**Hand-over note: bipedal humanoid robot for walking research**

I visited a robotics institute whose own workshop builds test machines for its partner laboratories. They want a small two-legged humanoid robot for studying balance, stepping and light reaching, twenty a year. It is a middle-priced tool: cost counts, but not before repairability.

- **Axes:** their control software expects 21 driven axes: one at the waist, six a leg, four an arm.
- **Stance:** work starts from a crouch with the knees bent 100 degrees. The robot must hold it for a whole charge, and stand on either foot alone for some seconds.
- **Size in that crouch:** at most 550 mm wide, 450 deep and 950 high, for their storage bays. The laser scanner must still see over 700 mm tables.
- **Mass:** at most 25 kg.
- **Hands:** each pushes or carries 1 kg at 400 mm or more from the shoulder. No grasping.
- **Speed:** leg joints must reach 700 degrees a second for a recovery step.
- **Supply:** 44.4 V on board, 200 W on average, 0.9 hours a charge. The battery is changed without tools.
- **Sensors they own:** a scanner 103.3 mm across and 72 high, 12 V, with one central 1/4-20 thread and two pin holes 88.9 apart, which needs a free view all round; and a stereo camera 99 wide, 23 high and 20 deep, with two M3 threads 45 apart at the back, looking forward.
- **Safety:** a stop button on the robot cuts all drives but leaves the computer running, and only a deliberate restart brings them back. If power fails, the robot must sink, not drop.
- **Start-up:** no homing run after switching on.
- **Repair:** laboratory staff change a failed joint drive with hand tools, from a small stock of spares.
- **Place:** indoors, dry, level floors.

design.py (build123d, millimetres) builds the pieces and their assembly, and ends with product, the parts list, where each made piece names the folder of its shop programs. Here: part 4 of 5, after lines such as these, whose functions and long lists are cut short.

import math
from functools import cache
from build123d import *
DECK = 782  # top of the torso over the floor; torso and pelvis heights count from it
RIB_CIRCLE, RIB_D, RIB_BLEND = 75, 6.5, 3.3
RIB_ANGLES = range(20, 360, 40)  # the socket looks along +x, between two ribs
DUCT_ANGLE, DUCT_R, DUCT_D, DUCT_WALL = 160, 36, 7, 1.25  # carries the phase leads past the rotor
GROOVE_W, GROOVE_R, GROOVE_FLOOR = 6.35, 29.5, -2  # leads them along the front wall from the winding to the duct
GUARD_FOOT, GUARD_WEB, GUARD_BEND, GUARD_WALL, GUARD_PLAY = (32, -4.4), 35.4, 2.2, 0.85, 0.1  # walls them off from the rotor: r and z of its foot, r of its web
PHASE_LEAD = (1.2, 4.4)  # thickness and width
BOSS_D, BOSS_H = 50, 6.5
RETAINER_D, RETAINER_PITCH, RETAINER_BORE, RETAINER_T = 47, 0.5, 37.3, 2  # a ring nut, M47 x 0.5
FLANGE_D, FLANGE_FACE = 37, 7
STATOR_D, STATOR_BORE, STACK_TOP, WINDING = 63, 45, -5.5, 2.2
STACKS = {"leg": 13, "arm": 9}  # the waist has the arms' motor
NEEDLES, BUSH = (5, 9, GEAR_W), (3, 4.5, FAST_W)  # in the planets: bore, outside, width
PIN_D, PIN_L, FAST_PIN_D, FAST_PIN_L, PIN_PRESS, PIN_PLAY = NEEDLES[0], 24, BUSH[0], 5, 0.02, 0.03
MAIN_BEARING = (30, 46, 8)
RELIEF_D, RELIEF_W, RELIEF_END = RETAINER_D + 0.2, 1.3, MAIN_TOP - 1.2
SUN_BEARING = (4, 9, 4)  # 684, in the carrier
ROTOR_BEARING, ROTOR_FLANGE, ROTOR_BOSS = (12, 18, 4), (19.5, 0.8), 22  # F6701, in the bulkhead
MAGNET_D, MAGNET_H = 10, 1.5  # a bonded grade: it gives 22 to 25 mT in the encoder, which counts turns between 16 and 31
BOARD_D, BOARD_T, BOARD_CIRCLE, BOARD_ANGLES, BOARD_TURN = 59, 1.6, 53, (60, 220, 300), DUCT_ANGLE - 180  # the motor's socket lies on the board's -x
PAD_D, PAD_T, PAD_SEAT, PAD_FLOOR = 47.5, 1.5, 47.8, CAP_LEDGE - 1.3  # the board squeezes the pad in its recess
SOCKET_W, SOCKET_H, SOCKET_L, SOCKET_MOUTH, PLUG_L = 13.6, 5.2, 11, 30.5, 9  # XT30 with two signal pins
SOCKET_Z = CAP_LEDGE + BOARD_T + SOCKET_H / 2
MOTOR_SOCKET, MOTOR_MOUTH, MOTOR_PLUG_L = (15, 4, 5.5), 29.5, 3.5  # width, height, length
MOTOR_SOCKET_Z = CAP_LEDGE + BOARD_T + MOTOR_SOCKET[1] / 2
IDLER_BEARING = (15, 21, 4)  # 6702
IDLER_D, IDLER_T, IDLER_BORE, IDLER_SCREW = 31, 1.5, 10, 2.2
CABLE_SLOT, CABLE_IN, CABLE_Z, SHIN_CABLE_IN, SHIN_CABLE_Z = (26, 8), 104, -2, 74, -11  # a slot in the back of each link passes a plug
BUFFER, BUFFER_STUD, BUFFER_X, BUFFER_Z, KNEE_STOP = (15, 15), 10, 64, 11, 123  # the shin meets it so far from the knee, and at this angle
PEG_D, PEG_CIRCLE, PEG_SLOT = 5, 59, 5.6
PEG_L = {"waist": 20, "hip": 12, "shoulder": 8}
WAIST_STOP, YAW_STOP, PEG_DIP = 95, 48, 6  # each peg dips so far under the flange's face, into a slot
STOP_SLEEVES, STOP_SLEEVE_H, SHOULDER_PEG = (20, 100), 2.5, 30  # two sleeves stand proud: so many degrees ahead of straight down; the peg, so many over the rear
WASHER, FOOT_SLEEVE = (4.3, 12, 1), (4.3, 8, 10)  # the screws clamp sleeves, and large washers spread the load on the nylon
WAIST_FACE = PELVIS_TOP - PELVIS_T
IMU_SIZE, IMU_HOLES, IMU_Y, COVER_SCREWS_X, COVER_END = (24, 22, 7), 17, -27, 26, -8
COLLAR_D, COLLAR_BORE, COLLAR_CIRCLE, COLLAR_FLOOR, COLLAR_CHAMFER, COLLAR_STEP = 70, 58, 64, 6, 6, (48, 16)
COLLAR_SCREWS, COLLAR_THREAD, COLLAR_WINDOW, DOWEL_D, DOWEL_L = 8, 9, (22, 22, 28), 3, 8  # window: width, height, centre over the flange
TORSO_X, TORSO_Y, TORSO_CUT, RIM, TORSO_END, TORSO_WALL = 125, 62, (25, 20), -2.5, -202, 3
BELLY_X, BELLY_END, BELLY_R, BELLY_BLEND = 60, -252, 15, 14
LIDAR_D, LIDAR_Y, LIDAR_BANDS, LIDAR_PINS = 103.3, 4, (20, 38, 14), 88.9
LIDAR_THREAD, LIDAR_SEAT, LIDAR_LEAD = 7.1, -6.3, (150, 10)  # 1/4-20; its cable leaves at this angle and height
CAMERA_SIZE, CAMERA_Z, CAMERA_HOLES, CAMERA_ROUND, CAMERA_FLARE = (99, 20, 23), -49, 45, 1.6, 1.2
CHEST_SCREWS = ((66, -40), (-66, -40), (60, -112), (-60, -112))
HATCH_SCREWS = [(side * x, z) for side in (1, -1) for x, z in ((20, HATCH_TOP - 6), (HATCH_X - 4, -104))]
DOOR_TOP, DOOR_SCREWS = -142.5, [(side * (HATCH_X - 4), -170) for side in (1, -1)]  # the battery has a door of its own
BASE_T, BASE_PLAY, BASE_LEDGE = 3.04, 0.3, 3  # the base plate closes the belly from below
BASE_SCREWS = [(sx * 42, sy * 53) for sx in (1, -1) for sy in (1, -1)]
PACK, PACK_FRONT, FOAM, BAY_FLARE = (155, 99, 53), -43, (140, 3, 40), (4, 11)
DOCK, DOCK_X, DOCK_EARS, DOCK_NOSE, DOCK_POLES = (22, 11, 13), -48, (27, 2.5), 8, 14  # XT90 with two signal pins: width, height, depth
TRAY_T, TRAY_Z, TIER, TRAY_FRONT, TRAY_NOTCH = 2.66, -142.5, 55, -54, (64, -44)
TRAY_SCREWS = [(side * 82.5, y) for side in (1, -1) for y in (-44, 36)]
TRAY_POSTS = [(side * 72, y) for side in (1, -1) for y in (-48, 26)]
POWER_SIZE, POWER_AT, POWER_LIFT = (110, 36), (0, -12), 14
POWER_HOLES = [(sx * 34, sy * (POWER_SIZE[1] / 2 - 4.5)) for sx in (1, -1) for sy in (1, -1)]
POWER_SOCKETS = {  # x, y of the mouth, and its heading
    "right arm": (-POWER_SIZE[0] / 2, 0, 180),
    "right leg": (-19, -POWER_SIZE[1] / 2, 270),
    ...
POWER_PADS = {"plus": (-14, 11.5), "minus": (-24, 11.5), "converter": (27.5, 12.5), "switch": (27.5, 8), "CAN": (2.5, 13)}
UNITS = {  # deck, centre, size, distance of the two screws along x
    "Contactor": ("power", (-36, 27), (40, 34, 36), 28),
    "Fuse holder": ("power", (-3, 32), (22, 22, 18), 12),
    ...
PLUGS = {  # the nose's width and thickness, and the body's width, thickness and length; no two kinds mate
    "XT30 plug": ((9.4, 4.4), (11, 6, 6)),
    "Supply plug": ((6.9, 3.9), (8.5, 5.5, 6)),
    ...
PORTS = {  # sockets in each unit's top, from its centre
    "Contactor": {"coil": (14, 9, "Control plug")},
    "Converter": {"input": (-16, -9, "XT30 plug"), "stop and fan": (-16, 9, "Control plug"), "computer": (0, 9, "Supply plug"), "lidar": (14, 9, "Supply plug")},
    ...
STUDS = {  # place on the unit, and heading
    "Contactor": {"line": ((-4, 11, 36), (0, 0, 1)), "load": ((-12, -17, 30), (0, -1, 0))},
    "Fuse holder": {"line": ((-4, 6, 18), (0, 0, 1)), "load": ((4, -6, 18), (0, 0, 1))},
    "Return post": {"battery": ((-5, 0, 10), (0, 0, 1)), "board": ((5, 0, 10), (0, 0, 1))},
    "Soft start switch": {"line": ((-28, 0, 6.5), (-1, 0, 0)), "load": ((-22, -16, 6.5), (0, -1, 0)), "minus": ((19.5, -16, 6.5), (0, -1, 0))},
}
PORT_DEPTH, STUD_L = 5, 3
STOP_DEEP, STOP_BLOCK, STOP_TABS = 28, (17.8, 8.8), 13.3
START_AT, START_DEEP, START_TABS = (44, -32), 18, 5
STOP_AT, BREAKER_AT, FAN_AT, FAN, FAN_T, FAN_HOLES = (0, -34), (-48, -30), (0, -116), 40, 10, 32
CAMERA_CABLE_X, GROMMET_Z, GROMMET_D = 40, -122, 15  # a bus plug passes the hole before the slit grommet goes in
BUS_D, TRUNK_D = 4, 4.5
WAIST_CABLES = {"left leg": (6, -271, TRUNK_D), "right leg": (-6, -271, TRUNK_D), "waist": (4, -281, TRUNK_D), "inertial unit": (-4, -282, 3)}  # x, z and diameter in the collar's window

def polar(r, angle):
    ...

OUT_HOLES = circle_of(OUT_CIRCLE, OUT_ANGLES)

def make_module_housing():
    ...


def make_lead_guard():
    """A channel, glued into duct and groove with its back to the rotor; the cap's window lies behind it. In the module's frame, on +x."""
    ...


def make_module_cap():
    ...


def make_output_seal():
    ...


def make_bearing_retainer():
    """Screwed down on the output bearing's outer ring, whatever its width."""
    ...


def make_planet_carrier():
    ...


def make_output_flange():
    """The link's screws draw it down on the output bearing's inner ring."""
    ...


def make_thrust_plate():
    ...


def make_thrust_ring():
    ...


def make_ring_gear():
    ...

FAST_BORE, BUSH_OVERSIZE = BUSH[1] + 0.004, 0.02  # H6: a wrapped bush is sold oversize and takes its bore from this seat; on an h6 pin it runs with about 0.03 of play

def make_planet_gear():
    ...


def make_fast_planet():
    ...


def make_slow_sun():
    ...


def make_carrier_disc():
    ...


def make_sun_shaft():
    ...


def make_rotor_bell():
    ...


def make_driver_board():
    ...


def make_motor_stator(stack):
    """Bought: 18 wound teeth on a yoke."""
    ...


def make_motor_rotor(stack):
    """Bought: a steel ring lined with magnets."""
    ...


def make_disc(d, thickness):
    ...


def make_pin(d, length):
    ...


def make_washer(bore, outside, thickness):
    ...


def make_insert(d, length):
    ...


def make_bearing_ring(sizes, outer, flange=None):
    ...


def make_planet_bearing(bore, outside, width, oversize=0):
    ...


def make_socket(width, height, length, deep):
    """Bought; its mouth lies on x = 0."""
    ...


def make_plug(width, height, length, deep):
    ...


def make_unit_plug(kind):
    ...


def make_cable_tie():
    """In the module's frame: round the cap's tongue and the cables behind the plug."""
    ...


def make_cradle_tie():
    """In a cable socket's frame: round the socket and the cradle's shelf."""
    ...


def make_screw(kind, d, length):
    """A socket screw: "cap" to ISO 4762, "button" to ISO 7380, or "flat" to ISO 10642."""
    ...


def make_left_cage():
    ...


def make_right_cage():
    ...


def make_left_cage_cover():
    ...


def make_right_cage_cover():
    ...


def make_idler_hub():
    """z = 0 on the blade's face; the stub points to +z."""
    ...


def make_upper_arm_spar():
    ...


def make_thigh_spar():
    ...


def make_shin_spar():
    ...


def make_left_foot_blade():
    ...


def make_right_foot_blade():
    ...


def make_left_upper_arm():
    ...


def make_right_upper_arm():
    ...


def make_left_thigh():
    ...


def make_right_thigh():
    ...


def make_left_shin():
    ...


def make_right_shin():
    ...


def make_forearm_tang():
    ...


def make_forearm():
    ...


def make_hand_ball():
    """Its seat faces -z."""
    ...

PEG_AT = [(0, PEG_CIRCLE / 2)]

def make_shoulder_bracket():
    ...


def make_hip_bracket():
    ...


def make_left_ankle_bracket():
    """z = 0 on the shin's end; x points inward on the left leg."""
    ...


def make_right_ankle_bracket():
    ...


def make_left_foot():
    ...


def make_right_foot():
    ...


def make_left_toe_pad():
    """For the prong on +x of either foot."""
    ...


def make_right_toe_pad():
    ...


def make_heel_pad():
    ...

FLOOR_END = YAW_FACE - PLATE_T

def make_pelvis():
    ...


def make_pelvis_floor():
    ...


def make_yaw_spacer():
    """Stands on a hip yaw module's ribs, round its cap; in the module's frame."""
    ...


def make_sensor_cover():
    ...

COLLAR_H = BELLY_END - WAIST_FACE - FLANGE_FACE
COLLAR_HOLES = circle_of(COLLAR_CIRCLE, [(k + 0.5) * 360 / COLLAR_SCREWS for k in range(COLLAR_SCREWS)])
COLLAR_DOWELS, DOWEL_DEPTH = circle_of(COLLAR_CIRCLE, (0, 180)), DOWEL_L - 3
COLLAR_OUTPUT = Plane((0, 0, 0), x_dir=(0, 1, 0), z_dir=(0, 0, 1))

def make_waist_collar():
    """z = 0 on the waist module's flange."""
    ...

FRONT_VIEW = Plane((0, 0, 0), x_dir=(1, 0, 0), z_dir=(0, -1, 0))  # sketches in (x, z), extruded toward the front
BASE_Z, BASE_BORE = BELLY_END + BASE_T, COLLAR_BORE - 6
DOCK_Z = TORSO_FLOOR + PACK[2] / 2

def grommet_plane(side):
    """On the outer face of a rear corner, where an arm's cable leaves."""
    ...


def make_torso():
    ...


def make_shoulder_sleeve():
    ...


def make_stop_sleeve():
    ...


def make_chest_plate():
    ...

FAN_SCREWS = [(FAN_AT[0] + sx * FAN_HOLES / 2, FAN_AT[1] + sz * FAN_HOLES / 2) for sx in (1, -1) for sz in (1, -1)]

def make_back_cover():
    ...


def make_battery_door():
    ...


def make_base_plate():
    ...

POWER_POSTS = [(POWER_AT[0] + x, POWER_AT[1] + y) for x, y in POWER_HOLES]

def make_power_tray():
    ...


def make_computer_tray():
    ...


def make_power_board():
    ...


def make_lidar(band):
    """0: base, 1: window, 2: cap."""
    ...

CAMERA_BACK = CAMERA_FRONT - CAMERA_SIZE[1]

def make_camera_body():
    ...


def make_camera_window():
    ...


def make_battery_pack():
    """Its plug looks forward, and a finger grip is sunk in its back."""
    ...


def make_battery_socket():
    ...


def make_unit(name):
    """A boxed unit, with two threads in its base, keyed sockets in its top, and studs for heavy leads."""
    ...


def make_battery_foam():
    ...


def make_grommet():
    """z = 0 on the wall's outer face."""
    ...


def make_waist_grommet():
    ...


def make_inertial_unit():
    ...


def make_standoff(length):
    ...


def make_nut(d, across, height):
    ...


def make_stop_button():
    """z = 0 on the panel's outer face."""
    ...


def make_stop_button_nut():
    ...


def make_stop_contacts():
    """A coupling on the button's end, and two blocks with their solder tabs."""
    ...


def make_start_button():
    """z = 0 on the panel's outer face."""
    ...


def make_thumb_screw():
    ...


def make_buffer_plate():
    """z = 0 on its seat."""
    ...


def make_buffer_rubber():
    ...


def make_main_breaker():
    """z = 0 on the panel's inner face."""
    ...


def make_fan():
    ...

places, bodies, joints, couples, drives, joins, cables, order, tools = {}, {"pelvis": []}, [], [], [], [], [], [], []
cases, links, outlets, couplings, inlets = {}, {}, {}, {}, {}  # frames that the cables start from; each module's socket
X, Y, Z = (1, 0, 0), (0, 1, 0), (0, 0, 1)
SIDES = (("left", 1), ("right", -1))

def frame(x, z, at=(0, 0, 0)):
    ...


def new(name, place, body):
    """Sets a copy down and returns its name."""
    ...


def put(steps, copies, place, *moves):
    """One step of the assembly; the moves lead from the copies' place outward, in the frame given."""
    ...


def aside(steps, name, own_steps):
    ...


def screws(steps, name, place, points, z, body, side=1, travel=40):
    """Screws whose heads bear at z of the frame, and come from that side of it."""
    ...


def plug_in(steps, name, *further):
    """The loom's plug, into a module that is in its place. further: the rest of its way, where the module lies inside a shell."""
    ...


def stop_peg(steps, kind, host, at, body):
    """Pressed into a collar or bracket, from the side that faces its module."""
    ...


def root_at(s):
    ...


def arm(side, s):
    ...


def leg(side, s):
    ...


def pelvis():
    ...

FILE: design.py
def torso():
    top = Pos(0, 0, DECK)
    collar, own = top * Pos(0, 0, WAIST_FACE + FLANGE_FACE), []
    tube, grommet = new("Waist collar", collar, "torso"), new("Waist grommet", collar, "torso")
    dowels = [new("Collar dowel", collar * Pos(x, y, COLLAR_H - DOWEL_DEPTH), "torso") for x, y in COLLAR_DOWELS]
    put(own, tube, collar)
    stop_peg(own, "waist", tube, collar * Pos(*PEG_AT[0], -PEG_DIP), "torso")
    put(own, dowels, collar, (0, 0, 15))
    put(order, aside(order, "collar", own), collar, (0, 0, 30))
    screws(order, "Countersunk screw M3x16", collar * COLLAR_OUTPUT.location, OUT_HOLES, COLLAR_FLOOR, "torso", travel=70)
    put(order, grommet, collar, (0, 25, 0))
    plug_in(order, "waist")
    joins.extend([piece, tube, "press"] for piece in (grommet, *dowels))
    own = []
    put(own, new("Base plate", top * Pos(0, 0, BELLY_END), "torso"), top)
    units(own, "belly", BASE_T)
    put(order, aside(order, "base", own), top, (0, 0, 30))
    screws(order, "Screw M3x10", top, COLLAR_HOLES, BASE_Z, "torso")

    # the shell is fitted out aside, where a straight driver reaches in through its open belly and back
    steps, shell = [], new("Torso", top, "torso")
    front, inside = top * FRONT_VIEW.location, TORSO_Y - TORSO_WALL
    put(steps, shell, top)
    inserts(steps, "Insert M4", top * Pos(0, 0, BASE_Z) * Rot(180, 0, 0), BASE_SCREWS, shell, "torso")
    inserts(steps, "Insert M3", top * Pos(0, 0, TRAY_Z), TRAY_SCREWS, shell, "torso")
    inserts(steps, "Insert M3", front * Pos(0, 0, -inside) * Rot(0, 180, 0), HATCH_SCREWS + DOOR_SCREWS, shell, "torso")
    dock = new("Battery socket", top, "torso")
    put(steps, dock, top, (0, 0, 20), (0, 130, 0))
    joins.append([dock, shell, "glue"])
    for _, s in SIDES:
        wall, root = top * grommet_plane(s).location, root_at(s)
        grommet = new("Grommet", wall, "torso")
        put(steps, grommet, wall, (0, 0, 12))
        sleeves = [new("Stop sleeve" if -s * a % 360 in STOP_SLEEVES else "Shoulder sleeve", root * Pos(*polar(RIB_CIRCLE / 2, a)), "torso") for a in RIB_ANGLES]
        put(steps, sleeves, root, (0, 0, 12))
        joins.extend([[grommet, shell, "press"], *[[sleeve, shell, "glue"] for sleeve in sleeves]])
    put(steps, [new(name, top * Pos(0, LIDAR_Y), "torso") for name in ("Lidar base", "Lidar window", "Lidar cap")], top, (0, 0, 30))
    screws(steps, "Lidar screw", top, [(0, LIDAR_Y)], LIDAR_SEAT, "torso", -1, travel=260)
    put(steps, [new(name, top, "torso") for name in ("Camera body", "Camera window")], top, (0, -30, 0))
    screws(steps, "Screw M3x10", front, [(side * CAMERA_HOLES / 2, CAMERA_Z) for side in (1, -1)], CAMERA_BACK - 7, "torso", -1)
    own, chest = [], new("Chest plate", top, "torso")
    put(own, chest, top)
    inserts(own, "Insert M3", front * Pos(0, 0, TORSO_Y) * Rot(0, 180, 0), [(-x, z) for x, z in CHEST_SCREWS], chest, "torso")
    put(steps, aside(steps, "chest", own), top, (0, -50, 0))
    screws(steps, "Screw M3x8", front, CHEST_SCREWS, inside, "torso", -1)
    put(order, aside(order, "torso shell", steps), top, (0, 0, 40))
    screws(order, "Button screw M4x10", top, BASE_SCREWS, BELLY_END, "torso", -1)


def inserts(steps, name, face, points, host, body):
    copies = [new(name, face * Pos(x, y), body) for x, y in points]
    put(steps, copies, face, (0, 0, 12))
    joins.extend([copy, host, "press"] for copy in copies)


UPPER_Z = TRAY_Z + TRAY_T + TIER
DECKS = {"power": Pos(0, 0, TRAY_Z + TRAY_T), "computer": Pos(0, 0, UPPER_Z + TRAY_T), "hanging": Pos(0, 0, UPPER_Z) * Rot(180, 0, 0), "belly": Pos(0, 0, BASE_Z)}


def unit_at(unit):
    deck, (x, y), _, _ = UNITS[unit]
    return Pos(x, y, DECK) * DECKS[deck]


def port_at(unit, socket):
    """The frame of a plug, on its unit's top."""
    x, y, _ = PORTS[unit][socket]
    return unit_at(unit) * Pos(x, y, UNITS[unit][2][2])


def units(steps, deck, thickness):
    """Screws a deck's units down, and plugs them."""
    for unit, (own, _, _, apart) in UNITS.items():
        if own == deck:
            at = unit_at(unit)
            box = new(unit, at, "torso")
            put(steps, box, at, (0, 0, 60))
            plugs = [new(kind, port_at(unit, socket), "torso") for socket, (_, _, kind) in PORTS.get(unit, {}).items()]
            if plugs:
                put(steps, plugs, at, (0, 0, 15))
            joins.extend([plug, box, "press"] for plug in plugs)
            screws(steps, "Countersunk screw M3x8", at, [(side * apart / 2, 0) for side in (1, -1)], -thickness, "torso", -1)


def electrics():
    steps, top, own = order, Pos(0, 0, DECK), []
    decks = [top * Pos(0, 0, z) for z in (TRAY_Z, UPPER_Z)]
    up, upper = (0, 0, 60), []
    lower = new("Power tray", decks[0], "torso")
    put(own, lower, top)
    units(own, "power", TRAY_T)
    put(upper, new("Computer tray", decks[1], "torso"), top)
    units(upper, "hanging", TRAY_T)
    units(upper, "computer", TRAY_T)
    for name, points in (("Board standoff", POWER_POSTS), ("Tray standoff", TRAY_POSTS)):
        put(own, [new(name, decks[0] * Pos(x, y, TRAY_T), "torso") for x, y in points], top, up)
        screws(own, "Countersunk screw M3x8", decks[0], points, 0, "torso", -1)
    strips = [new("Battery foam", decks[0] * Pos(0, y, -FOAM[1] / 2) * Rot(90, 0, 0), "torso") for y in (PACK_FRONT + 24, PACK_FRONT + 67)]
    put(own, strips, top, (0, 0, -20))
    joins.extend([strip, lower, "glue"] for strip in strips)
    board = decks[0] * Pos(*POWER_AT, TRAY_T + POWER_LIFT)
    power = new("Power board", board, "torso")
    put(own, power, top, up)
    for chain, (x, y, heading) in POWER_SOCKETS.items():
        mouth = outlets[chain] = board * Pos(x, y, BOARD_T + SOCKET_H / 2) * Rot(0, 0, heading)
        socket, plug = new("Bus socket", mouth, "torso"), new("Bus plug", mouth, "torso")
        put(own, socket, top, up)
        put(own, plug, mouth, (12, 0, 0))
        joins.extend([[socket, power, "solder"], [plug, socket, "press"]])
    screws(own, "Screw M3x8", board, POWER_HOLES, BOARD_T, "torso")
    put(own, aside(own, "computer deck", upper), top, up)
    screws(own, "Screw M3x8", decks[1], TRAY_POSTS, TRAY_T, "torso")
    put(steps, aside(steps, "electronics", own), top, (0, 0, 4), (0, 160, 0))
    screws(steps, "Screw M3x8", decks[0], TRAY_SCREWS, TRAY_T, "torso", travel=20)

    back, own = top * frame((-1, 0, 0), Y, (0, TORSO_Y, 0)), []  # on the cover's outer face
    on_back = lambda x, z, depth=0: back * Pos(-x, z, depth)
    put(own, new("Back cover", top, "torso"), top)
    put(own, new("Stop button", on_back(*STOP_AT), "torso"), back, (0, 0, 50))
    put(own, new("Stop button nut", on_back(*STOP_AT, -TORSO_WALL - 4), "torso"), back, (0, 0, -40))
    put(own, new("Stop button contacts", on_back(*STOP_AT), "torso"), back, (0, 0, -40))
    put(own, new("Start button", on_back(*START_AT), "torso"), back, (0, 0, 40))
    put(own, new("Start button nut", on_back(*START_AT, -TORSO_WALL - 3), "torso"), back, (0, 0, -40))
    put(own, new("Main breaker", on_back(*BREAKER_AT, -TORSO_WALL), "torso"), back, (0, 0, -40))
    put(own, new("Main breaker nut", on_back(*BREAKER_AT), "torso"), back, (0, 0, 40))
    put(own, new("Fan", on_back(*FAN_AT, -TORSO_WALL - FAN_T), "torso"), back, (0, 0, -20))
    screws(own, "Screw M3x16", back, [(-x, z) for x, z in FAN_SCREWS], 0, "torso")
    screws(own, "Nut M3", back, [(-x, z) for x, z in FAN_SCREWS], -TORSO_WALL - FAN_T, "torso", -1)
    put(steps, aside(steps, "back", own), top, (0, 70, 0))
    screws(steps, "Screw M3x8", back, HATCH_SCREWS, 0, "torso")

    # the pack slides in by its own door and plugs itself in; it is charged outside the robot
    pack, door, own = new("Battery pack", top, "torso"), new("Battery door", top, "torso"), []
    foam = new("Battery foam", top * Pos(0, PACK_FRONT + PACK[1] + FOAM[1] / 2, DOCK_Z), "torso")
    put(steps, pack, top, (0, 130, 0))
    put(own, door, top)
    put(own, foam, top, (0, -20, 0))
    put(steps, aside(steps, "door", own), top, (0, 30, 0))
    screws(steps, "Thumb screw", back, DOOR_SCREWS, 0, "torso")
    joins.extend([[foam, door, "glue"], [pack, "Battery socket-1", "press"]])


# ---------------------------------------------------------------- cables
# The loops of slack at waist, shoulders, hips, knees and ankles hang free and pay out as a joint turns; they are listed with the body that they lie by
# Each chain's lead has 100 to spare in the torso: with the pack out and its two leads unscrewed, the stack draws back until plugs and fuses stand in the opening.
LANE, BEND = 3.2, 3.2  # two cables share each plug; bend radius in diameters
SLEEVE = "light grey"
PLUG_BACK = SOCKET_MOUTH + PLUG_L
BODY_FRAME = Pos(0, 0, DECK)


def cable(d, colour, *runs):
    """runs: (body, corners) that move with that body, with rounded corners. From one run to the next the cable crosses a joint."""
    through = []
    for body, corners in runs:
        legs = [(b - a).normalized() for a, b in zip(corners, corners[1:])]
        stations = [(corners[0], legs[0])]
        for corner, before, after in zip(corners[1:], legs, legs[1:]):
            reach = min(BEND * d * math.tan(math.radians(before.get_angle(after)) / 2), (corner - stations[-1][0]).length - 0.1)
            stations += [(corner - before * reach, before), (corner + after * reach, after)]
        stations.append((corners[-1], legs[-1]))
        through += [[body, [round(v, 2) for v in at], [round(v, 3) for v in heading]] for at, heading in stations]
    cables.append({"d": d, "finish": f"{colour} rubber", "through": through})


def on(place, *corners, s=1):
    return [(place * Pos(x, s * y, z)).position for x, y, z in corners]


def trunk(*corners, s=1):
    return on(BODY_FRAME, *[(s * x, y, z) for x, y, z in corners])


def lead(joint, lane, length):
    """From the back of a module's plug straight out."""
    return on(cases[joint], (PLUG_BACK, lane * LANE, SOCKET_Z), (PLUG_BACK + length, lane * LANE, SOCKET_Z))


def outlet(chain, length, lane=0):
    return on(outlets[chain], (PLUG_L, lane * LANE, 0), (PLUG_L + length, lane * LANE, 0))


def plugged(unit, socket, length, aside=0):
    back = PLUGS[PORTS[unit][socket][2]][1][2]
    return on(port_at(unit, socket), (0, aside, back), (0, aside, back + length))


def pad(name, length):
    x, y = POWER_PADS[name]
    return trunk(*[(POWER_AT[0] + x, POWER_AT[1] + y, TRAY_Z + TRAY_T + POWER_LIFT + BOARD_T + z) for z in (0, length)])


def stud(unit, name, length):
    at, heading = STUDS[unit][name]
    return on(unit_at(unit), *[Vector(at) + Vector(heading) * reach for reach in (STUD_L, STUD_L + length)])


def phase_leads(joint, body):
    """A flat lead of three phases and the thermistor, behind its guard round the rotor, to its plug in the cap's window."""
    duct, groove = (v + GUARD_WALL + PHASE_LEAD[0] / 2 + 0.15 for v in (GUARD_WEB, GUARD_FOOT[1]))
    corners = ((GROOVE_R - 2, STACK_TOP + WINDING), (GROOVE_R + 1, groove), (duct, groove), (duct, MOTOR_SOCKET_Z), (MOTOR_MOUTH + MOTOR_PLUG_L, MOTOR_SOCKET_Z))
    cable(PHASE_LEAD[0], "red", (body, on(cases[joint] * Rot(0, 0, DUCT_ANGLE), *[(r, 0, z) for r, z in corners])))


def into_cage(joint, body, s):
    """The run that comes up to the module in a cage."""
    return body, on(links[body], (43.4, -38, -17), s=s) + lead(joint, s, 8)[::-1]


def from_coupling(link, side, length):
    """From the back of a link's plug (1) or socket (-1) straight out."""
    back = PLUG_L if side > 0 else SOCKET_L
    return on(couplings[link], (side * back, 0, 0), (side * (back + length), 0, 0))


def down_link(upper, lower, cage, link, s):
    """From the module in a cage, with a coil of slack behind the link, in by its slot to the coupling; and from that to the module at the link's far end."""
    start = lead(upper, -s, 9) + on(links[cage], (39.4, -41, -10), s=s)
    near, far = CABLE_Z + 4 * s, CABLE_Z - 23 * s
    coil = on(links[link], (68, 43, near), (96, 43, near), (96, 39, far), (68, 36, far), (68, 33, near), (95, 33, CABLE_Z), s=s)
    cable(BUS_D, SLEEVE, (cage, start), (link, coil + from_coupling(link, 1, 16)[::-1]))
    cable(BUS_D, SLEEVE, (link, from_coupling(link, -1, 5) + lead(lower, s, 8)[::-1]))


def through_waist(name):
    """Down the belly and out of the collar's window."""
    x, z, _ = WAIST_CABLES[name]
    y = z + 274
    return trunk((x, y, -232), (x, y, z), (x, 37, z))


def arm_cables(side, s):
    shoulder, cage, upper = (f"{side} {part}" for part in ("shoulder", "shoulder cage", "upper arm"))
    pitch, roll, swing = (f"{side} {joint}" for joint in ("shoulder pitch", "shoulder roll", "arm swing"))
    spare = trunk((113, -12, -176), (113, -39, -176), (110, -39, -104), s=s)  # beside the pack
    cable(BUS_D, SLEEVE, ("torso", outlet(f"{side} arm", 44) + spare + lead(pitch, -s, 16)[::-1]))
    wall = BODY_FRAME * grommet_plane(s).location
    loop = trunk((112, 74, -186), (82, 72, -186), (82, 76, -108), (112, 79, -108), s=s)
    cable(BUS_D, SLEEVE, ("torso", lead(pitch, s, 35.5) + on(wall, (0, 0, -26), (0, 0, 18)) + loop), (shoulder, on(links[shoulder], (84, -62, -36), s=s) + lead(roll, -s, 22)[::-1]))
    cable(BUS_D, SLEEVE, (shoulder, lead(roll, s, 38) + on(links[shoulder], (53, -77, -13), (51, -63, -14), s=s)), into_cage(swing, cage, s))
    down_link(swing, f"{side} elbow", cage, upper, s)


def leg_cables(side, s):
    hip, cage, thigh, shin, ankle = (f"{side} {part}" for part in ("hip", "hip cage", "thigh", "shin", "ankle cage"))
    yaw, roll, pitch = (f"{side} hip {joint}" for joint in ("yaw", "roll", "pitch"))
    spare = trunk((19, -52, -212), (50, -38, -212), (50, 30, -212), (18, 28, -212), (8, 3, -210), s=s)  # in the belly
    start = outlet(f"{side} leg", 15.5) + spare + through_waist(f"{side} leg")[1:]
    cable(TRUNK_D, SLEEVE, ("torso", start), ("pelvis", trunk((14, 84, -300), (14, 86, -346), (48, 60, -346), s=s) + lead(yaw, -s, 15.5)[::-1]))
    # the hip yaw's loop is 180 long, and keeps bends of over four diameters with the leg turned right out
    loop = lead(yaw, s, 14) + trunk((80, 56, -349), (80, 100, -349), (56, 102, -349), s=s)
    cable(BUS_D, SLEEVE, ("pelvis", loop), (hip, on(links[hip], (94, 42, -55), s=s) + lead(roll, -s, 22)[::-1]))
    cable(BUS_D, SLEEVE, (hip, lead(roll, s, 25) + on(links[hip], (84, -30, -44), (82, -53, -17), (58, -53, -17), s=s)), into_cage(pitch, cage, s))
    down_link(pitch, f"{side} knee", cage, thigh, s)
    # the knee's loop hangs on the inner side of the buffer, and is long enough for the straight leg
    loop = lead(f"{side} knee", -s, 15.5) + on(links[thigh], (167, 44, 3), (118, 48, -22), (118, 76, -22), (138, 70, -17), s=s)
    inside = on(links[shin], (67, 40, SHIN_CABLE_Z), (72, 4, SHIN_CABLE_Z), s=s)
    cable(BUS_D, SLEEVE, (thigh, loop), (shin, inside + from_coupling(shin, 1, 12)[::-1]))
    # the ankle's lead stays on the shin's side of the bracket; only the loop between the two ankle modules crosses the roll joint
    roll, pitch = (f"{side} ankle {joint}" for joint in ("roll", "pitch"))
    cable(BUS_D, SLEEVE, (shin, from_coupling(shin, -1, 13) + on(links[shin], (160, 46, -6), (178, 76, -46), s=s) + lead(roll, -s, 16)[::-1]))
    cable(BUS_D, SLEEVE, (shin, lead(roll, s, 30) + on(links[ankle], (68, -34, -76), (57, -44, -52), s=s)), (ankle, on(links[ankle], (51, -47, -36), (44, -44, -17), s=s) + lead(pitch, s, 8)[::-1]))


def torso_cables():
    wire = lambda d, colour, corners: cable(d, colour, ("torso", corners))
    dock = lambda k, length: trunk(*[(DOCK_X + k * DOCK_POLES / 2, PACK_FRONT - DOCK[2] / 2, DOCK_Z + DOCK[1] / 2 + z) for z in (0, length)])
    breaker = lambda side, length: trunk(*[(BREAKER_AT[0] + side * 9, 38, BREAKER_AT[1] - 9.5 - z) for z in (0, length)])
    stop = lambda side: trunk(*[(STOP_AT[0] + side * STOP_TABS / 2, TORSO_Y - STOP_DEEP - 4, STOP_AT[1] - STOP_BLOCK[1] / 2 - z) for z in (1.4, 20)])
    second = lambda side: trunk(*[(STOP_AT[0] + side * STOP_TABS / 2, TORSO_Y - STOP_DEEP - y, STOP_AT[1] + STOP_BLOCK[1] / 2) for y in (6, 14 - side)])
    start = lambda side: trunk(*[(START_AT[0] + side * START_TABS / 2, TORSO_Y - START_DEEP - y, START_AT[1]) for y in (5, 13)])
    # motor rail. The pack's leads stay in the shell, outside the stack's posts, and end on screw terminals at the back; the breaker's have slack for the cover to come off
    wire(4, "red", dock(-1, 18) + trunk((-65, -54, -133), (-91, -54, -135), (-91, 49, -135), (-30, 52, -128), (-30, 52, -96), (-50, 52, -80)) + breaker(1, 20)[::-1])
    wire(4, "red", breaker(-1, 17) + trunk((-85, 40, -58), (-85, 40, -85)) + stud("Contactor", "line", 16)[::-1])
    wire(4, "red", stud("Contactor", "load", 17) + stud("Soft start switch", "line", 17)[::-1])
    wire(4, "red", stud("Soft start switch", "load", 15) + pad("plus", 16)[::-1])
    wire(4, "black", dock(1, 43) + trunk((-93, -55, -126), (-90, -2, -129), (-87, 14, -105)) + stud("Return post", "battery", 22)[::-1])
    wire(4, "black", stud("Return post", "board", 29) + trunk((-62, -2, -98)) + pad("minus", 24)[::-1])
    wire(1.6, "black", stud("Soft start switch", "minus", 12) + pad("switch", 14)[::-1])
    wire(BUS_D, SLEEVE, outlet("waist", 15.5, 1) + trunk((10, -52, -226), (44, -44, -230), (44, 12, -236), (36, 44, -206)) + plugged("Brake chopper", "rail", 19)[::-1])
    # 12 V rail, taken ahead of the contactor through its own fuse
    wire(4, "red", stud("Contactor", "line", 13) + trunk((-23, 46, -79)) + stud("Fuse holder", "line", 31)[::-1])
    wire(2, "red", stud("Fuse holder", "load", 16) + plugged("Converter", "input", 9, 2)[::-1])
    wire(2, "black", pad("converter", 22) + plugged("Converter", "input", 9.6, -2)[::-1])
    wire(3, "black", plugged("Converter", "computer", 40) + trunk((-16, 47, -70), (-16, 36, -38)) + plugged("Computer", "power", 11)[::-1])
    wire(3, "black", plugged("Converter", "lidar", 30) + trunk((18, 49, -78), (-20, 49, -76), (-25, 31, -48), (-44, 10, -45)) + plugged("Lidar interface", "power", 15)[::-1])
    for colour, k in (("red", 0), ("black", 1)):
        x = FAN_AT[0] + 16 - 2 * k
        wire(1.4, colour, plugged("Converter", "stop and fan", 25 - 3 * k, 1.8 + 1.5 * k) + trunk((x, 54, -86), (x, 54, FAN_AT[1] + FAN / 2)))
    # stop circuit
    wire(1.6, "yellow", plugged("Converter", "stop and fan", 14) + trunk((7, 36, -76)) + stop(1)[::-1])
    wire(1.6, "yellow", stop(-1) + trunk((-22, 35, -76)) + plugged("Contactor", "coil", 8, -1)[::-1])
    wire(1.6, "black", plugged("Contactor", "coil", 8, -3.5) + plugged("Converter", "stop and fan", 20, -3)[::-1])
    for side in (1, -1):
        wire(1.6, "green", plugged("Contactor", "coil", 20, 2.5 + side) + trunk((-12, 41 + side, side - 60), (34, 41 + side, side - 56), (START_AT[0] + side * START_TABS / 2, 31, -46)) + start(side)[::-1])
        wire(1.6, "yellow", second(side) + trunk((26, 20 + side, -30), (26 + side, 33.6, -48), (22 + 1.5 * side, 33.8, -93), (41 + side, 8, -93), (41 + side, -28 - side, -93), (41 + side, -28 - side, -111)) + plugged("Soft start switch", "enable", 7, side)[::-1])
    # data
    angle, height = LIDAR_LEAD
    beside = on(BODY_FRAME * Pos(0, LIDAR_Y) * Rot(0, 0, angle), (LIDAR_D / 2, 0, height), (LIDAR_D / 2 + 28, 0, height), (LIDAR_D / 2 + 28, 0, -13))
    wire(3, "grey", beside + plugged("Lidar interface", "lidar", 46)[::-1])
    wire(3, "blue", plugged("Computer", "lidar", 11) + plugged("Lidar interface", "Ethernet", 22)[::-1])
    wire(3, "black", plugged("Computer", "CAN", 11) + plugged("CAN adapter", "USB", 22)[::-1])
    wire(3, "black", trunk((CAMERA_CABLE_X, -CAMERA_BACK, CAMERA_Z), (CAMERA_CABLE_X, -48, CAMERA_Z), (18, -36.5, -37)) + plugged("Computer", "camera", 12)[::-1])
    wire(3, "grey", plugged("CAN adapter", "buses", 11) + trunk((-82.5, 6, -49), (-82.5, 6, -92), (-20, 7, -92)) + pad("CAN", 30)[::-1])
    wire(3, "grey", dock(0, 26) + trunk((-66, -55, -129), (-87, -49, -131), (-85, -28, -96), (-83.5, -9, -48)) + plugged("CAN adapter", "battery", 12)[::-1])
    down = plugged("Computer", "inertial unit", 11) + trunk((-82.5, -49, -38), (-82.5, -54.3, -96), (-29, -54.3, -108), (-29, -53, -232), (-48, -34, -232), (-48, -8, -232)) + through_waist("inertial unit")
    cable(3, "black", ("torso", down), ("pelvis", trunk((-8, 82, -308), (-8, 82, FLOOR_END - 3), (0, 24, FLOOR_END - 3), (0, IMU_Y + IMU_SIZE[1] / 2, FLOOR_END - 3))))
    spare = trunk((-LANE, -52, -222), (-36, -38, -222), (-34, -4, -222), (4, -7, -222))
    cable(TRUNK_D, SLEEVE, ("torso", outlet("waist", 15.5, -1) + spare + through_waist("waist")[1:]), ("pelvis", trunk((3, 70, -281), (0, 98, -283)) + lead("waist", 0, 58)[::-1]))


def lay_out():
    pelvis()
    torso()
    for side, s in SIDES:
        leg(side, s)
    for side, s in SIDES:
        arm(side, s)
    electrics()
    for joint in joints:
        if joint["name"] in cases:
            phase_leads(joint["name"], joint["on"])
    for side, s in SIDES:
        arm_cables(side, s)
        leg_cables(side, s)
    torso_cables()


LIMB_JOINTS = ("hip yaw", "hip roll", "hip pitch", "knee", "ankle roll", "ankle pitch", "shoulder pitch", "shoulder roll", "arm swing", "elbow")
UPRIGHT = ((0,) * 10, (0,) * 10)  # the side that stands, and the free side; both soles stay level
SWAYING = ((-12.3, -10, 1.6, -0.2, 15.7, -0.4, 0, 5, -10, 0), (12.1, 9.8, 3.6, -1.8, -15.5, -0.7, 0, 5, 10, 0))
LEANING = ((-24.1, -18.3, 8.8, -4, 29.9, -0.9, 0, 20, -20, 10), (23.4, 17.7, 12.2, -7.3, -29, -1.2, -10, 10, 20, 10))
BALANCING = ((*LEANING[0][:6], 0, 60, -20, 50), (27.5, 19.3, -6, 13.6, -33.2, -2.8, -75, 10, 0, 65))


def pose(seconds, stance, angles, waist=0):
    """stance: 1 on the left foot, -1 on the right. Angles are those of a left limb; the right one mirrors them."""
    limbs = {f"{side} {joint}": s * angle for side, s in SIDES for joint, angle in zip(LIMB_JOINTS, angles[s != stance])}
    return {"move": {"waist": stance * waist, **limbs}, "seconds": seconds}


STEP_ASIDE = ((0.35, SWAYING), (0.35, LEANING), (0.9, BALANCING, 48), (0.8, LEANING), (0.35, SWAYING), (0.35, UPRIGHT))
SHOW = [pose(seconds, stance, *rest) for _, stance in SIDES for seconds, *rest in STEP_ASIDE]


def copies(name, piece):
    return [place * piece for place in places[name]]


def made(folder, material, finish, *threads):
    return {"folder": folder, "material": material, "finish": finish, **({"threads": list(threads)} if threads else {})}


def bought(name, finish, material, grams, *threads):
    return {"bought": name, "finish": finish, "material": material, "grams": grams, **({"threads": list(threads)} if threads else {})}


def thread(d, pitch, start, end, male=False):
    return {"male": male, "d": d, "pitch": pitch, "from": list(start), "to": list(end)}


def unit_threads(name):
    return [thread(3, 0.5, (side * UNITS[name][3] / 2, 0, 0), (side * UNITS[name][3] / 2, 0, 7)) for side in (1, -1)]


if __name__ == "__main__":
    lay_out()
    assembly = Compound(children=[
        *copies("Module housing", make_module_housing()),  # Module housing
        *copies("Module cap", make_module_cap()),  # Module cap
        *copies("Bearing retainer", make_bearing_retainer()),  # Bearing retainer
        *copies("Planet carrier", make_planet_carrier()),  # Planet carrier
        *copies("Output flange", make_output_flange()),  # Output flange
        *copies("Rotor bell", make_rotor_bell()),  # Rotor bell
        *copies("Sun shaft", make_sun_shaft()),  # Sun shaft
        *copies("Planet gear", make_planet_gear()),  # Planet gear
        *copies("Fast planet", make_fast_planet()),  # Fast planet
        *copies("Slow sun", make_slow_sun()),  # Slow sun
        *copies("Carrier disc", make_carrier_disc()),  # Carrier disc
        *copies("Thrust plate", make_thrust_plate()),  # Thrust plate
        *copies("Thrust ring", make_thrust_ring()),  # Thrust ring
        *copies("Ring gear", make_ring_gear()),  # Ring gear
        *copies("Lead guard", make_lead_guard()),  # Lead guard
        *copies("Driver board", make_driver_board()),  # Driver board
        *copies("Left cage", make_left_cage()),  # Left cage
        *copies("Right cage", make_right_cage()),  # Right cage
        *copies("Left cage cover", make_left_cage_cover()),  # Left cage cover
        *copies("Right cage cover", make_right_cage_cover()),  # Right cage cover
        *copies("Idler hub", make_idler_hub()),  # Idler hub
        *copies("Shoulder bracket", make_shoulder_bracket()),  # Shoulder bracket
        *copies("Upper arm spar", make_upper_arm_spar()),  # Upper arm spar
        *copies("Left upper arm", make_left_upper_arm()),  # Left upper arm
        *copies("Right upper arm", make_right_upper_arm()),  # Right upper arm
        *copies("Forearm tang", make_forearm_tang()),  # Forearm tang
        *copies("Forearm", make_forearm()),  # Forearm
        *copies("Hand ball", make_hand_ball()),  # Hand ball
        *copies("Hip bracket", make_hip_bracket()),  # Hip bracket
        *copies("Thigh spar", make_thigh_spar()),  # Thigh spar
        *copies("Left thigh", make_left_thigh()),  # Left thigh
        *copies("Right thigh", make_right_thigh()),  # Right thigh
        *copies("Shin spar", make_shin_spar()),  # Shin spar
        *copies("Left shin", make_left_shin()),  # Left shin
        *copies("Right shin", make_right_shin()),  # Right shin
        *copies("Left ankle bracket", make_left_ankle_bracket()),  # Left ankle bracket
        *copies("Right ankle bracket", make_right_ankle_bracket()),  # Right ankle bracket
        *copies("Left foot blade", make_left_foot_blade()),  # Left foot blade
        *copies("Right foot blade", make_right_foot_blade()),  # Right foot blade
        *copies("Left foot", make_left_foot()),  # Left foot
        *copies("Right foot", make_right_foot()),  # Right foot
        *copies("Left toe pad", make_left_toe_pad()),  # Left toe pad
        *copies("Right toe pad", make_right_toe_pad()),  # Right toe pad
        *copies("Heel pad", make_heel_pad()),  # Heel pad
        *copies("Pelvis", make_pelvis()),  # Pelvis
        *copies("Pelvis floor", make_pelvis_floor()),  # Pelvis floor
        *copies("Yaw spacer", make_yaw_spacer()),  # Yaw spacer
        *copies("Sensor cover", make_sensor_cover()),  # Sensor cover
        *copies("Waist collar", make_waist_collar()),  # Waist collar
        *copies("Torso", make_torso()),  # Torso
        *copies("Shoulder sleeve", make_shoulder_sleeve()),  # Shoulder sleeve
        *copies("Stop sleeve", make_stop_sleeve()),  # Stop sleeve
        *copies("Chest plate", make_chest_plate()),  # Chest plate
        *copies("Back cover", make_back_cover()),  # Back cover
        *copies("Battery door", make_battery_door()),  # Battery door
        *copies("Base plate", make_base_plate()),  # Base plate
        *copies("Power tray", make_power_tray()),  # Power tray
        *copies("Computer tray", make_computer_tray()),  # Computer tray
        *copies("Power board", make_power_board()),  # Power board
        *copies("Motor stator", make_motor_stator(STACKS["leg"])),  # Motor stator
        *copies("Motor rotor", make_motor_rotor(STACKS["leg"])),  # Motor rotor
        *copies("Short motor stator", make_motor_stator(STACKS["arm"])),  # Short motor stator
        *copies("Short motor rotor", make_motor_rotor(STACKS["arm"])),  # Short motor rotor
        *copies("Crossed roller inner ring", make_bearing_ring(MAIN_BEARING, False)),  # Crossed roller inner ring
        *copies("Sun bearing inner ring", make_bearing_ring(SUN_BEARING, False)),  # Sun bearing inner ring
        *copies("Rotor bearing inner ring", make_bearing_ring(ROTOR_BEARING, False)),  # Rotor bearing inner ring
        *copies("Idler bearing inner ring", make_bearing_ring(IDLER_BEARING, False)),  # Idler bearing inner ring
        *copies("Crossed roller outer ring", make_bearing_ring(MAIN_BEARING, True)),  # Crossed roller outer ring
        *copies("Sun bearing outer ring", make_bearing_ring(SUN_BEARING, True)),  # Sun bearing outer ring
        *copies("Rotor bearing outer ring", make_bearing_ring(ROTOR_BEARING, True, ROTOR_FLANGE)),  # Rotor bearing outer ring
        *copies("Idler bearing outer ring", make_bearing_ring(IDLER_BEARING, True)),  # Idler bearing outer ring
        *copies("Output seal", make_output_seal()),  # Output seal
        *copies("Planet pin", make_pin(PIN_D, PIN_L)),  # Planet pin
        *copies("Fast planet pin", make_pin(FAST_PIN_D, FAST_PIN_L)),  # Fast planet pin
        *copies("Planet needle bearing", make_planet_bearing(*NEEDLES)),  # Planet needle bearing
        *copies("Planet bush", make_planet_bearing(*BUSH, BUSH_OVERSIZE)),  # Planet bush
        *copies("Waist stop peg", make_pin(PEG_D, PEG_L["waist"])),  # Waist stop peg
        *copies("Hip stop peg", make_pin(PEG_D, PEG_L["hip"])),  # Hip stop peg
        *copies("Shoulder stop peg", make_pin(PEG_D, PEG_L["shoulder"])),  # Shoulder stop peg
        *copies("Collar dowel", make_pin(DOWEL_D, DOWEL_L)),  # Collar dowel
        *copies("Knee buffer plate", make_buffer_plate()),  # Knee buffer plate
        *copies("Knee buffer", make_buffer_rubber()),  # Knee buffer
        *copies("Encoder magnet", make_disc(MAGNET_D, MAGNET_H)),  # Encoder magnet
        *copies("Thermal pad", make_disc(PAD_D, PAD_T)),  # Thermal pad
        *copies("Bus socket", make_socket(SOCKET_W, SOCKET_H, SOCKET_L, 6)),  # Bus socket
        *copies("Bus plug", make_plug(SOCKET_W, SOCKET_H, PLUG_L, 6)),  # Bus plug
        *copies("Cable socket", make_socket(SOCKET_W, SOCKET_H, SOCKET_L, 6)),  # Cable socket

        *copies("Motor socket", make_socket(*MOTOR_SOCKET, 4)),  # Motor socket
        *copies("Motor plug", make_plug(*MOTOR_SOCKET[:2], MOTOR_PLUG_L, 4)),  # Motor plug
        *copies("Cable tie", make_cable_tie()),  # Cable tie
        *copies("Cradle tie", make_cradle_tie()),  # Cradle tie
        *copies("XT30 plug", make_unit_plug("XT30 plug")),  # XT30 plug
        *copies("Supply plug", make_unit_plug("Supply plug")),  # Supply plug
        *copies("Control plug", make_unit_plug("Control plug")),  # Control plug
        *copies("Signal plug", make_unit_plug("Signal plug")),  # Signal plug
        *copies("CAN plug", make_unit_plug("CAN plug")),  # CAN plug
        *copies("Lidar plug", make_unit_plug("Lidar plug")),  # Lidar plug
        *copies("USB-C plug", make_unit_plug("USB-C plug")),  # USB-C plug
        *copies("RJ45 plug", make_unit_plug("RJ45 plug")),  # RJ45 plug
        *copies("Grommet", make_grommet()),  # Grommet
        *copies("Waist grommet", make_waist_grommet()),  # Waist grommet
        *copies("Battery foam", make_battery_foam()),  # Battery foam
        *copies("Lidar base", make_lidar(0)),  # Lidar base
        *copies("Lidar window", make_lidar(1)),  # Lidar window
        *copies("Lidar cap", make_lidar(2)),  # Lidar cap
        *copies("Camera body", make_camera_body()),  # Camera body
        *copies("Camera window", make_camera_window()),  # Camera window
        *copies("Inertial unit", make_inertial_unit()),  # Inertial unit
        *copies("Battery pack", make_battery_pack()),  # Battery pack
        *copies("Battery socket", make_battery_socket()),  # Battery socket
        *copies("Contactor", make_unit("Contactor")),  # Contactor
        *copies("Soft start switch", make_unit("Soft start switch")),  # Soft start switch
        *copies("Brake chopper", make_unit("Brake chopper")),  # Brake chopper
        *copies("Fuse holder", make_unit("Fuse holder")),  # Fuse holder
        *copies("Return post", make_unit("Return post")),  # Return post
        *copies("Converter", make_unit("Converter")),  # Converter
        *copies("Computer", make_unit("Computer")),  # Computer
        *copies("CAN adapter", make_unit("CAN adapter")),  # CAN adapter
        *copies("Lidar interface", make_unit("Lidar interface")),  # Lidar interface
        *copies("Stop button", make_stop_button()),  # Stop button
        *copies("Stop button nut", make_stop_button_nut()),  # Stop button nut
        *copies("Stop button contacts", make_stop_contacts()),  # Stop button contacts
        *copies("Start button", make_start_button()),  # Start button
        *copies("Start button nut", make_nut(12, 14, 3)),  # Start button nut
        *copies("Main breaker", make_main_breaker()),  # Main breaker
        *copies("Main breaker nut", make_nut(12, 15, 3)),  # Main breaker nut
        *copies("Fan", make_fan()),  # Fan
        *copies("Nut M3", make_nut(3, 5.5, 2.4)),  # Nut M3
        *copies("Large washer", make_washer(*WASHER)),  # Large washer
        *copies("Foot sleeve", make_washer(*FOOT_SLEEVE)),  # Foot sleeve
        *copies("Thumb screw", make_thumb_screw()),  # Thumb screw
        *copies("Board standoff", make_standoff(POWER_LIFT)),  # Board standoff
        *copies("Tray standoff", make_standoff(TIER)),  # Tray standoff
        *copies("Insert M3", make_insert(3, 4)),  # Insert M3
        *copies("Insert M4", make_insert(4, 8)),  # Insert M4
        *copies("Idler screw", make_screw("flat", IDLER_SCREW, 6)),  # Idler screw
        *copies("Lidar screw", make_screw("cap", 6.35, 12.7)),  # Lidar screw
        *copies("Countersunk screw M3x8", make_screw("flat", 3, 8)),  # Countersunk screw M3x8
        *copies("Countersunk screw M3x10", make_screw("flat", 3, 10)),  # Countersunk screw M3x10
        *copies("Countersunk screw M3x12", make_screw("flat", 3, 12)),  # Countersunk screw M3x12
        *copies("Countersunk screw M3x16", make_screw("flat", 3, 16)),  # Countersunk screw M3x16
        *copies("Countersunk screw M3x20", make_screw("flat", 3, 20)),  # Countersunk screw M3x20
        *copies("Countersunk screw M4x12", make_screw("flat", 4, 12)),  # Countersunk screw M4x12
        *copies("Countersunk screw M4x16", make_screw("flat", 4, 16)),  # Countersunk screw M4x16
        *copies("Screw M2x4", make_screw("cap", 2, 4)),  # Screw M2x4
        *copies("Screw M2x5", make_screw("cap", 2, 5)),  # Screw M2x5
        *copies("Screw M3x8", make_screw("cap", 3, 8)),  # Screw M3x8
        *copies("Screw M3x10", make_screw("cap", 3, 10)),  # Screw M3x10
        *copies("Screw M3x12", make_screw("cap", 3, 12)),  # Screw M3x12
        *copies("Screw M3x16", make_screw("cap", 3, 16)),  # Screw M3x16
        *copies("Screw M4x16", make_screw("cap", 4, 16)),  # Screw M4x16
        *copies("Button screw M3x12", make_screw("button", 3, 12)),  # Button screw M3x12
        *copies("Button screw M4x10", make_screw("button", 4, 10)),  # Button screw M4x10
    ])

    LIGHT, BLACK, NYLON, ORANGE = "#cfcfcf anodised aluminium", "#2e2e2e anodised aluminium", "#cfcfcf plastic", "#d9603b rubber"
    MOTOR = "frameless outer-rotor torque motor 69 x 13, 48 V, 0.95 N m, 2.8 N m peak, with thermistor"
    SHORT_MOTOR = "frameless outer-rotor torque motor 69 x 9, 48 V, 0.65 N m, 1.9 N m peak, with thermistor"
    ROLLERS, ROTOR_BALLS = "slim crossed roller bearing 30 x 46 x 8, 4.5 kN", "flanged ball bearing F6701-2RS C3, 12 x 18 x 4"
    KNEE_BUFFER, START = "rubber buffer 15 x 15 with stud M4 x 10", "start button for a 12 mm hole, momentary, flat head, 2 A, with its nut"
    RETAINER_THREAD = (RETAINER_D, RETAINER_PITCH)
    LIDAR = "spinning lidar, 16 lines, 103 x 72, 12 V 8 W"
    CAMERA = "stereo depth camera 99 x 20 x 23, USB 3, 5 V 2 W"
    STOP = "emergency stop button 16 mm, 30 mm head, twist release, 2 NC, 3 A"
    product = {
        "name": "Bipedal humanoid robot",
        "yearly": 20,
        "pieces": {
            "Module housing": made("module_housing", "aluminium 6061-T6", BLACK, thread(*RETAINER_THREAD, (0, 0, BOSS_H), (0, 0, RELIEF_END + RELIEF_W))),
            "Module cap": made("module_cap", "aluminium 6061-T6", BLACK),
            "Bearing retainer": made("bearing_retainer", "aluminium 7075-T6", BLACK, thread(*RETAINER_THREAD, (0, 0, 0), (0, 0, RETAINER_T), True)),
            "Planet carrier": made("planet_carrier", "aluminium 7075-T6", "aluminium"),
            "Output flange": made("output_flange", "aluminium 6061-T6", LIGHT),
            "Rotor bell": made("rotor_bell", "aluminium 7075-T6", "aluminium"),
            "Sun shaft": made("sun_shaft", "case-hardening steel 16MnCr5", "ground steel"),
            "Planet gear": made("planet_gear", "case-hardening steel 16MnCr5", "ground steel"),
            "Fast planet": made("fast_planet", "case-hardening steel 16MnCr5", "ground steel"),
            "Slow sun": made("slow_sun", "case-hardening steel 16MnCr5", "ground steel"),
            "Carrier disc": made("carrier_disc", "alloy steel 42CrMo4", "steel"),
            "Thrust plate": made("thrust_plate", "spring steel", "steel"),
            "Thrust ring": made("thrust_ring", "spring steel", "steel"),
            "Ring gear": made("ring_gear", "alloy steel 42CrMo4", "steel"),
            "Lead guard": made("lead_guard", "PA12", NYLON),
            "Driver board": made("driver_board", "FR4", "green"),
            "Left cage": made("left_cage", "aluminium 6061-T6", LIGHT),
            "Right cage": made("right_cage", "aluminium 6061-T6", LIGHT),
            "Left cage cover": made("left_cage_cover", "PA12", NYLON),
            "Right cage cover": made("right_cage_cover", "PA12", NYLON),
            "Idler hub": made("idler_hub", "aluminium 7075-T6", LIGHT),
            "Shoulder bracket": made("shoulder_bracket", "aluminium 6061-T6", LIGHT),
            "Upper arm spar": made("upper_arm_spar", "aluminium 6061-T6", LIGHT),
            "Left upper arm": made("left_upper_arm", "PA12", NYLON),
            "Right upper arm": made("right_upper_arm", "PA12", NYLON),
            "Forearm tang": made("forearm_tang", "aluminium 6061-T6", LIGHT),
            "Forearm": made("forearm", "PA12", NYLON),
            "Hand ball": made("hand_ball", "rubber NR", ORANGE),
            "Hip bracket": made("hip_bracket", "aluminium 6061-T6", LIGHT),
            "Thigh spar": made("thigh_spar", "aluminium 7075-T6", LIGHT),
            "Left thigh": made("left_thigh", "PA12", NYLON),
            "Right thigh": made("right_thigh", "PA12", NYLON),
            "Shin spar": made("shin_spar", "aluminium 7075-T6", LIGHT),
            "Left shin": made("left_shin", "PA12", NYLON),
            "Right shin": made("right_shin", "PA12", NYLON),
            "Left ankle bracket": made("left_ankle_bracket", "aluminium 6061-T6", LIGHT),
            "Right ankle bracket": made("right_ankle_bracket", "aluminium 6061-T6", LIGHT),
            "Left foot blade": made("left_foot_blade", "aluminium 7075-T6", LIGHT),
            "Right foot blade": made("right_foot_blade", "aluminium 7075-T6", LIGHT),
            "Left foot": made("left_foot", "PA12", NYLON),
            "Right foot": made("right_foot", "PA12", NYLON),
            "Left toe pad": made("left_toe_pad", "rubber NR", ORANGE),
            "Right toe pad": made("right_toe_pad", "rubber NR", ORANGE),
            "Heel pad": made("heel_pad", "rubber NR", ORANGE),
            "Pelvis": made("pelvis", "aluminium 6061-T6", LIGHT),
            "Pelvis floor": made("pelvis_floor", "aluminium 6061-T6", LIGHT),
            "Yaw spacer": made("yaw_spacer", "aluminium 6061-T6", BLACK),
            "Sensor cover": made("sensor_cover", "PA12", NYLON),
            "Waist collar": made("waist_collar", "aluminium 6061-T6", LIGHT),
            "Torso": made("torso", "PA12", NYLON),
            "Chest plate": made("chest_plate", "PA12", NYLON),
            "Shoulder sleeve": made("shoulder_sleeve", "aluminium 7075-T6", "aluminium"),
            "Stop sleeve": made("stop_sleeve", "aluminium 7075-T6", "aluminium"),
            "Back cover": made("back_cover", "acetal (POM)", NYLON),
            "Battery door": made("battery_door", "ABS", NYLON),
            "Base plate": made("base_plate", "aluminium 6061-T6", "aluminium"),
            "Power tray": made("power_tray", "aluminium 5052-H32", "aluminium"),
            "Computer tray": made("computer_tray", "aluminium 5052-H32", "aluminium"),
            "Power board": made("power_board", "FR4", "green"),
            "Motor stator": bought(MOTOR, "copper", "laminated steel and copper", 131),
            "Motor rotor": bought(MOTOR, "nickel", "steel ring with neodymium magnets", 56),
            "Short motor stator": bought(SHORT_MOTOR, "copper", "laminated steel and copper", 97),
            "Short motor rotor": bought(SHORT_MOTOR, "nickel", "steel ring with neodymium magnets", 48),
            "Crossed roller inner ring": bought(ROLLERS, "ground steel", "bearing steel", 18),
            "Rotor bearing inner ring": bought(ROTOR_BALLS, "ground steel", "bearing steel", 1.2),
            "Sun bearing inner ring": {"bought": "BEARING 684"},
            "Idler bearing inner ring": bought("ball bearing 6702-ZZ, 15 x 21 x 4", "ground steel", "bearing steel", 1.3),
            "Crossed roller outer ring": bought(ROLLERS, "ground steel", "bearing steel", 34),
            "Rotor bearing outer ring": bought(ROTOR_BALLS, "ground steel", "bearing steel", 2.2),
            "Sun bearing outer ring": {"bought": "BEARING 684"},
            "Idler bearing outer ring": bought("ball bearing 6702-ZZ, 15 x 21 x 4", "ground steel", "bearing steel", 2.2),
            "Output seal": {"bought": "ORING 37x1", "material": "rubber NBR", "finish": "black rubber"},
            "Planet pin": bought("hardened dowel pin 5 m6 x 24, steel, ISO 8734", "ground steel", "hardened steel", 3.7),
            "Fast planet pin": bought("hardened and ground dowel pin 3 h6 x 5, steel", "ground steel", "hardened steel", 0.3),
            "Planet needle bearing": bought("drawn cup needle bearing HK0509, 5 x 9 x 9", "ground steel", "bearing steel", 2),
            "Planet bush": bought("wrapped composite bush 3 x 4.5 x 3", "steel", "steel with bronze and PTFE", 0.2),
            "Waist stop peg": bought("hardened dowel pin 5 m6 x 20, steel, ISO 8734", "ground steel", "hardened steel", 3.1),
            "Hip stop peg": bought("hardened dowel pin 5 m6 x 12, steel, ISO 8734", "ground steel", "hardened steel", 1.8),
            "Shoulder stop peg": bought("hardened dowel pin 5 m6 x 8, steel, ISO 8734", "ground steel", "hardened steel", 1.2),
            "Knee buffer plate": bought(KNEE_BUFFER, "zinc steel", "steel", 2.9, thread(4, 0.7, (0, 0, 0), (0, 0, -BUFFER_STUD), True)),
            "Knee buffer": bought(KNEE_BUFFER, "grey rubber", "rubber NR", 2.4),
            "Collar dowel": {"bought": "ISO2338 3x8"},
            "Encoder magnet": bought("bonded neodymium magnet 10 x 1.5, diametral, Br 0.55 T, for the absolute multiturn encoder on the driver board", "black paint", "bonded neodymium", 0.7),
            "Thermal pad": bought("thermal pad 47.5 x 1.5, 3 W/mK", "grey rubber", "silicone", 6),
            "Bus socket": bought("XT30 (2+2) board socket, 15 A, power and CAN", "grey plastic", "PA6", 1.5),
            "Bus plug": bought("XT30 (2+2) cable plug, 15 A, power and CAN", "black plastic", "PA6", 2),
            "Cable socket": bought("XT30 (2+2) cable socket, 15 A, power and CAN", "black plastic", "PA6", 2),
            "Motor socket": bought("keyed board socket with latch, 3 phases of 20 A and 2 signal pins", "black plastic", "PA6", 0.8),
            "Motor plug": bought("keyed cable plug with latch, 3 phases of 20 A and 2 signal pins", "black plastic", "PA6", 0.8),
            "Cable tie": {**bought("cable tie 2.5 x 100, nylon, 80 N", "black plastic", "PA66", 0.3), "flexible": True},
            "Cradle tie": {**bought("cable tie 2.5 x 100, nylon, 80 N", "black plastic", "PA66", 0.3), "flexible": True},
            "XT30 plug": bought("XT30 cable plug, 15 A", "yellow plastic", "PA6", 1),
            "Supply plug": bought("latching plug, 2 poles at 3 mm, 12 V 8 A", "black plastic", "PA6", 0.6),
            "Control plug": bought("latching plug, 4 poles at 2.5 mm, 12 V 3 A", "white plastic", "PA6", 0.5),
            "Signal plug": bought("latching signal plug, 3 poles at 1.25 mm", "white plastic", "PA6", 0.2),
            "CAN plug": bought("latching signal plug, 12 poles at 1.25 mm", "white plastic", "PA6", 0.5),
            "Lidar plug": bought("keyed lidar plug, 8 poles, supply and Ethernet", "black plastic", "PA6", 1.5),
            "USB-C plug": bought("USB-C cable plug", "black plastic", "PVC", 1.5),
            "RJ45 plug": bought("RJ45 cable plug", "blue plastic", "PC", 1.5),
            "Grommet": bought("slit strain relief grommet for a 15 mm hole and 4 mm cable", "black rubber", "rubber EPDM", 2),
            "Waist grommet": bought("slit cable entry grommet 22 x 22, gripping four cables", "grey rubber", "rubber EPDM", 6),
            "Battery foam": bought("self-adhesive foam strip 140 x 40 x 3", "black foam", "foam", 2),
            "Lidar base": bought(LIDAR, LIGHT, "aluminium", 330, thread(6.35, 1.27, (0, 0, 0), (0, 0, LIDAR_THREAD))),
            "Lidar window": bought(LIDAR, "#1c1c1c plastic", "PC", 380),
            "Lidar cap": bought(LIDAR, LIGHT, "aluminium", 120),
            "Camera body": bought(CAMERA, "aluminium", "aluminium", 66, *[thread(3, 0.5, (x, -CAMERA_BACK, CAMERA_Z), (x, -CAMERA_BACK - 4, CAMERA_Z)) for x in (CAMERA_HOLES / 2, -CAMERA_HOLES / 2)]),
            "Camera window": bought(CAMERA, "#1c1c1c plastic", "glass", 6),
            "Inertial unit": bought("inertial measurement unit, 9 axes, USB 5 V 0.3 W", "red plastic", "aluminium", 11),
            "Battery pack": bought("lithium-ion battery pack in a hard case, 44.4 V 5 Ah, 60 A, with protection board, balancer, thermistor, CAN and XT90 (2+2) plug", "blue plastic", "PC-ABS", 1480),
            "Battery socket": bought("XT90 (2+2) panel socket, 60 A, power and CAN", "yellow plastic", "PA6", 9),
            "Contactor": bought("DC contactor 60 V 100 A, coil 12 V 3 W with suppressor, 1 auxiliary contact", "black plastic", "electronics", 140, *unit_threads("Contactor")),
            "Soft start switch": bought("solid-state DC switch 60 V 80 A with precharge ramp and enable contact", "aluminium", "electronics", 45, *unit_threads("Soft start switch")),
            "Brake chopper": bought("brake chopper 53 V with resistor, 4.7 ohm, 500 J", "aluminium", "electronics", 45, *unit_threads("Brake chopper")),
            "Fuse holder": bought("stud fuse holder with fuse 58 V 5 A", "black plastic", "PA6", 14, *unit_threads("Fuse holder")),
            "Return post": bought("insulated junction block with two joined studs, 60 V 80 A", "black plastic", "PA6", 9, *unit_threads("Return post")),
            "Converter": bought("DC-DC converter 36-60 V to 12 V 8 A, fused", "aluminium", "electronics", 90, *unit_threads("Converter")),
            "Computer": bought("embedded computer 12 V 25 W with heat sink, USB 3 and Ethernet", "dark grey paint", "electronics", 260, *unit_threads("Computer")),
            "CAN adapter": bought("USB to CAN adapter, 6 channels, 5 V 1 W", "black plastic", "electronics", 30, *unit_threads("CAN adapter")),
            "Lidar interface": bought("lidar interface box 12 V, Ethernet", "black plastic", "electronics", 35, *unit_threads("Lidar interface")),
            "Stop button": bought(STOP, "red plastic", "PA6", 11, thread(16, 1, (0, 0, -0.5), (0, 0, -9.5), True)),
            "Stop button nut": bought(STOP, "grey plastic", "PA6", 1.5, thread(16, 1, (0, 0, 0), (0, 0, 4))),
            "Stop button contacts": bought(STOP, "grey plastic", "PA6", 5),
            "Start button": bought(START, "stainless steel", "stainless steel 304", 5.8, thread(12, 0.75, (0, 0, 0), (0, 0, -12), True)),
            "Start button nut": bought(START, "nickel", "brass", 1.1, thread(12, 0.75, (0, 0, 0), (0, 0, 3))),
            "Main breaker": bought("toggle circuit breaker 80 V DC 50 A, main switch and fuse", "black plastic", "PA6", 65, thread(12, 1, (0, 0, 0), (0, 0, 9), True)),
            "Main breaker nut": bought("panel nut M12 x 1", "nickel", "brass", 2, thread(12, 1, (0, 0, 0), (0, 0, 3))),
            "Fan": bought("axial fan 40 x 40 x 10, 12 V 1 W, 11 m3/h", "black plastic", "PBT-GF30", 17),
            "Nut M3": {"bought": "ISO4032 M3", "finish": "zinc steel"},
            "Large washer": bought("large washer M4, 4.3 x 12 x 1, ISO 7093", "zinc steel", "steel", 0.8),
            "Foot sleeve": bought("aluminium round spacer M4 x 10, plain, outside 8", "aluminium", "aluminium", 1),
            "Thumb screw": bought("knurled thumb screw M3 x 8, with collar, head 12 x 7.5", "stainless steel", "stainless steel 303", 3.6, thread(3, 0.5, (0, 0, 0), (0, 0, -8), True)),
            "Board standoff": bought("hexagon standoff M3 x 14", "brass", "brass", 2, thread(3, 0.5, (0, 0, 0), (0, 0, POWER_LIFT))),
            "Tray standoff": bought("hexagon standoff M3 x 55", "aluminium", "aluminium", 4, thread(3, 0.5, (0, 0, 0), (0, 0, 10)), thread(3, 0.5, (0, 0, TIER), (0, 0, TIER - 10))),
            "Insert M3": {"bought": "INSERT M3x4"},
            "Insert M4": {"bought": "INSERT M4x8"},
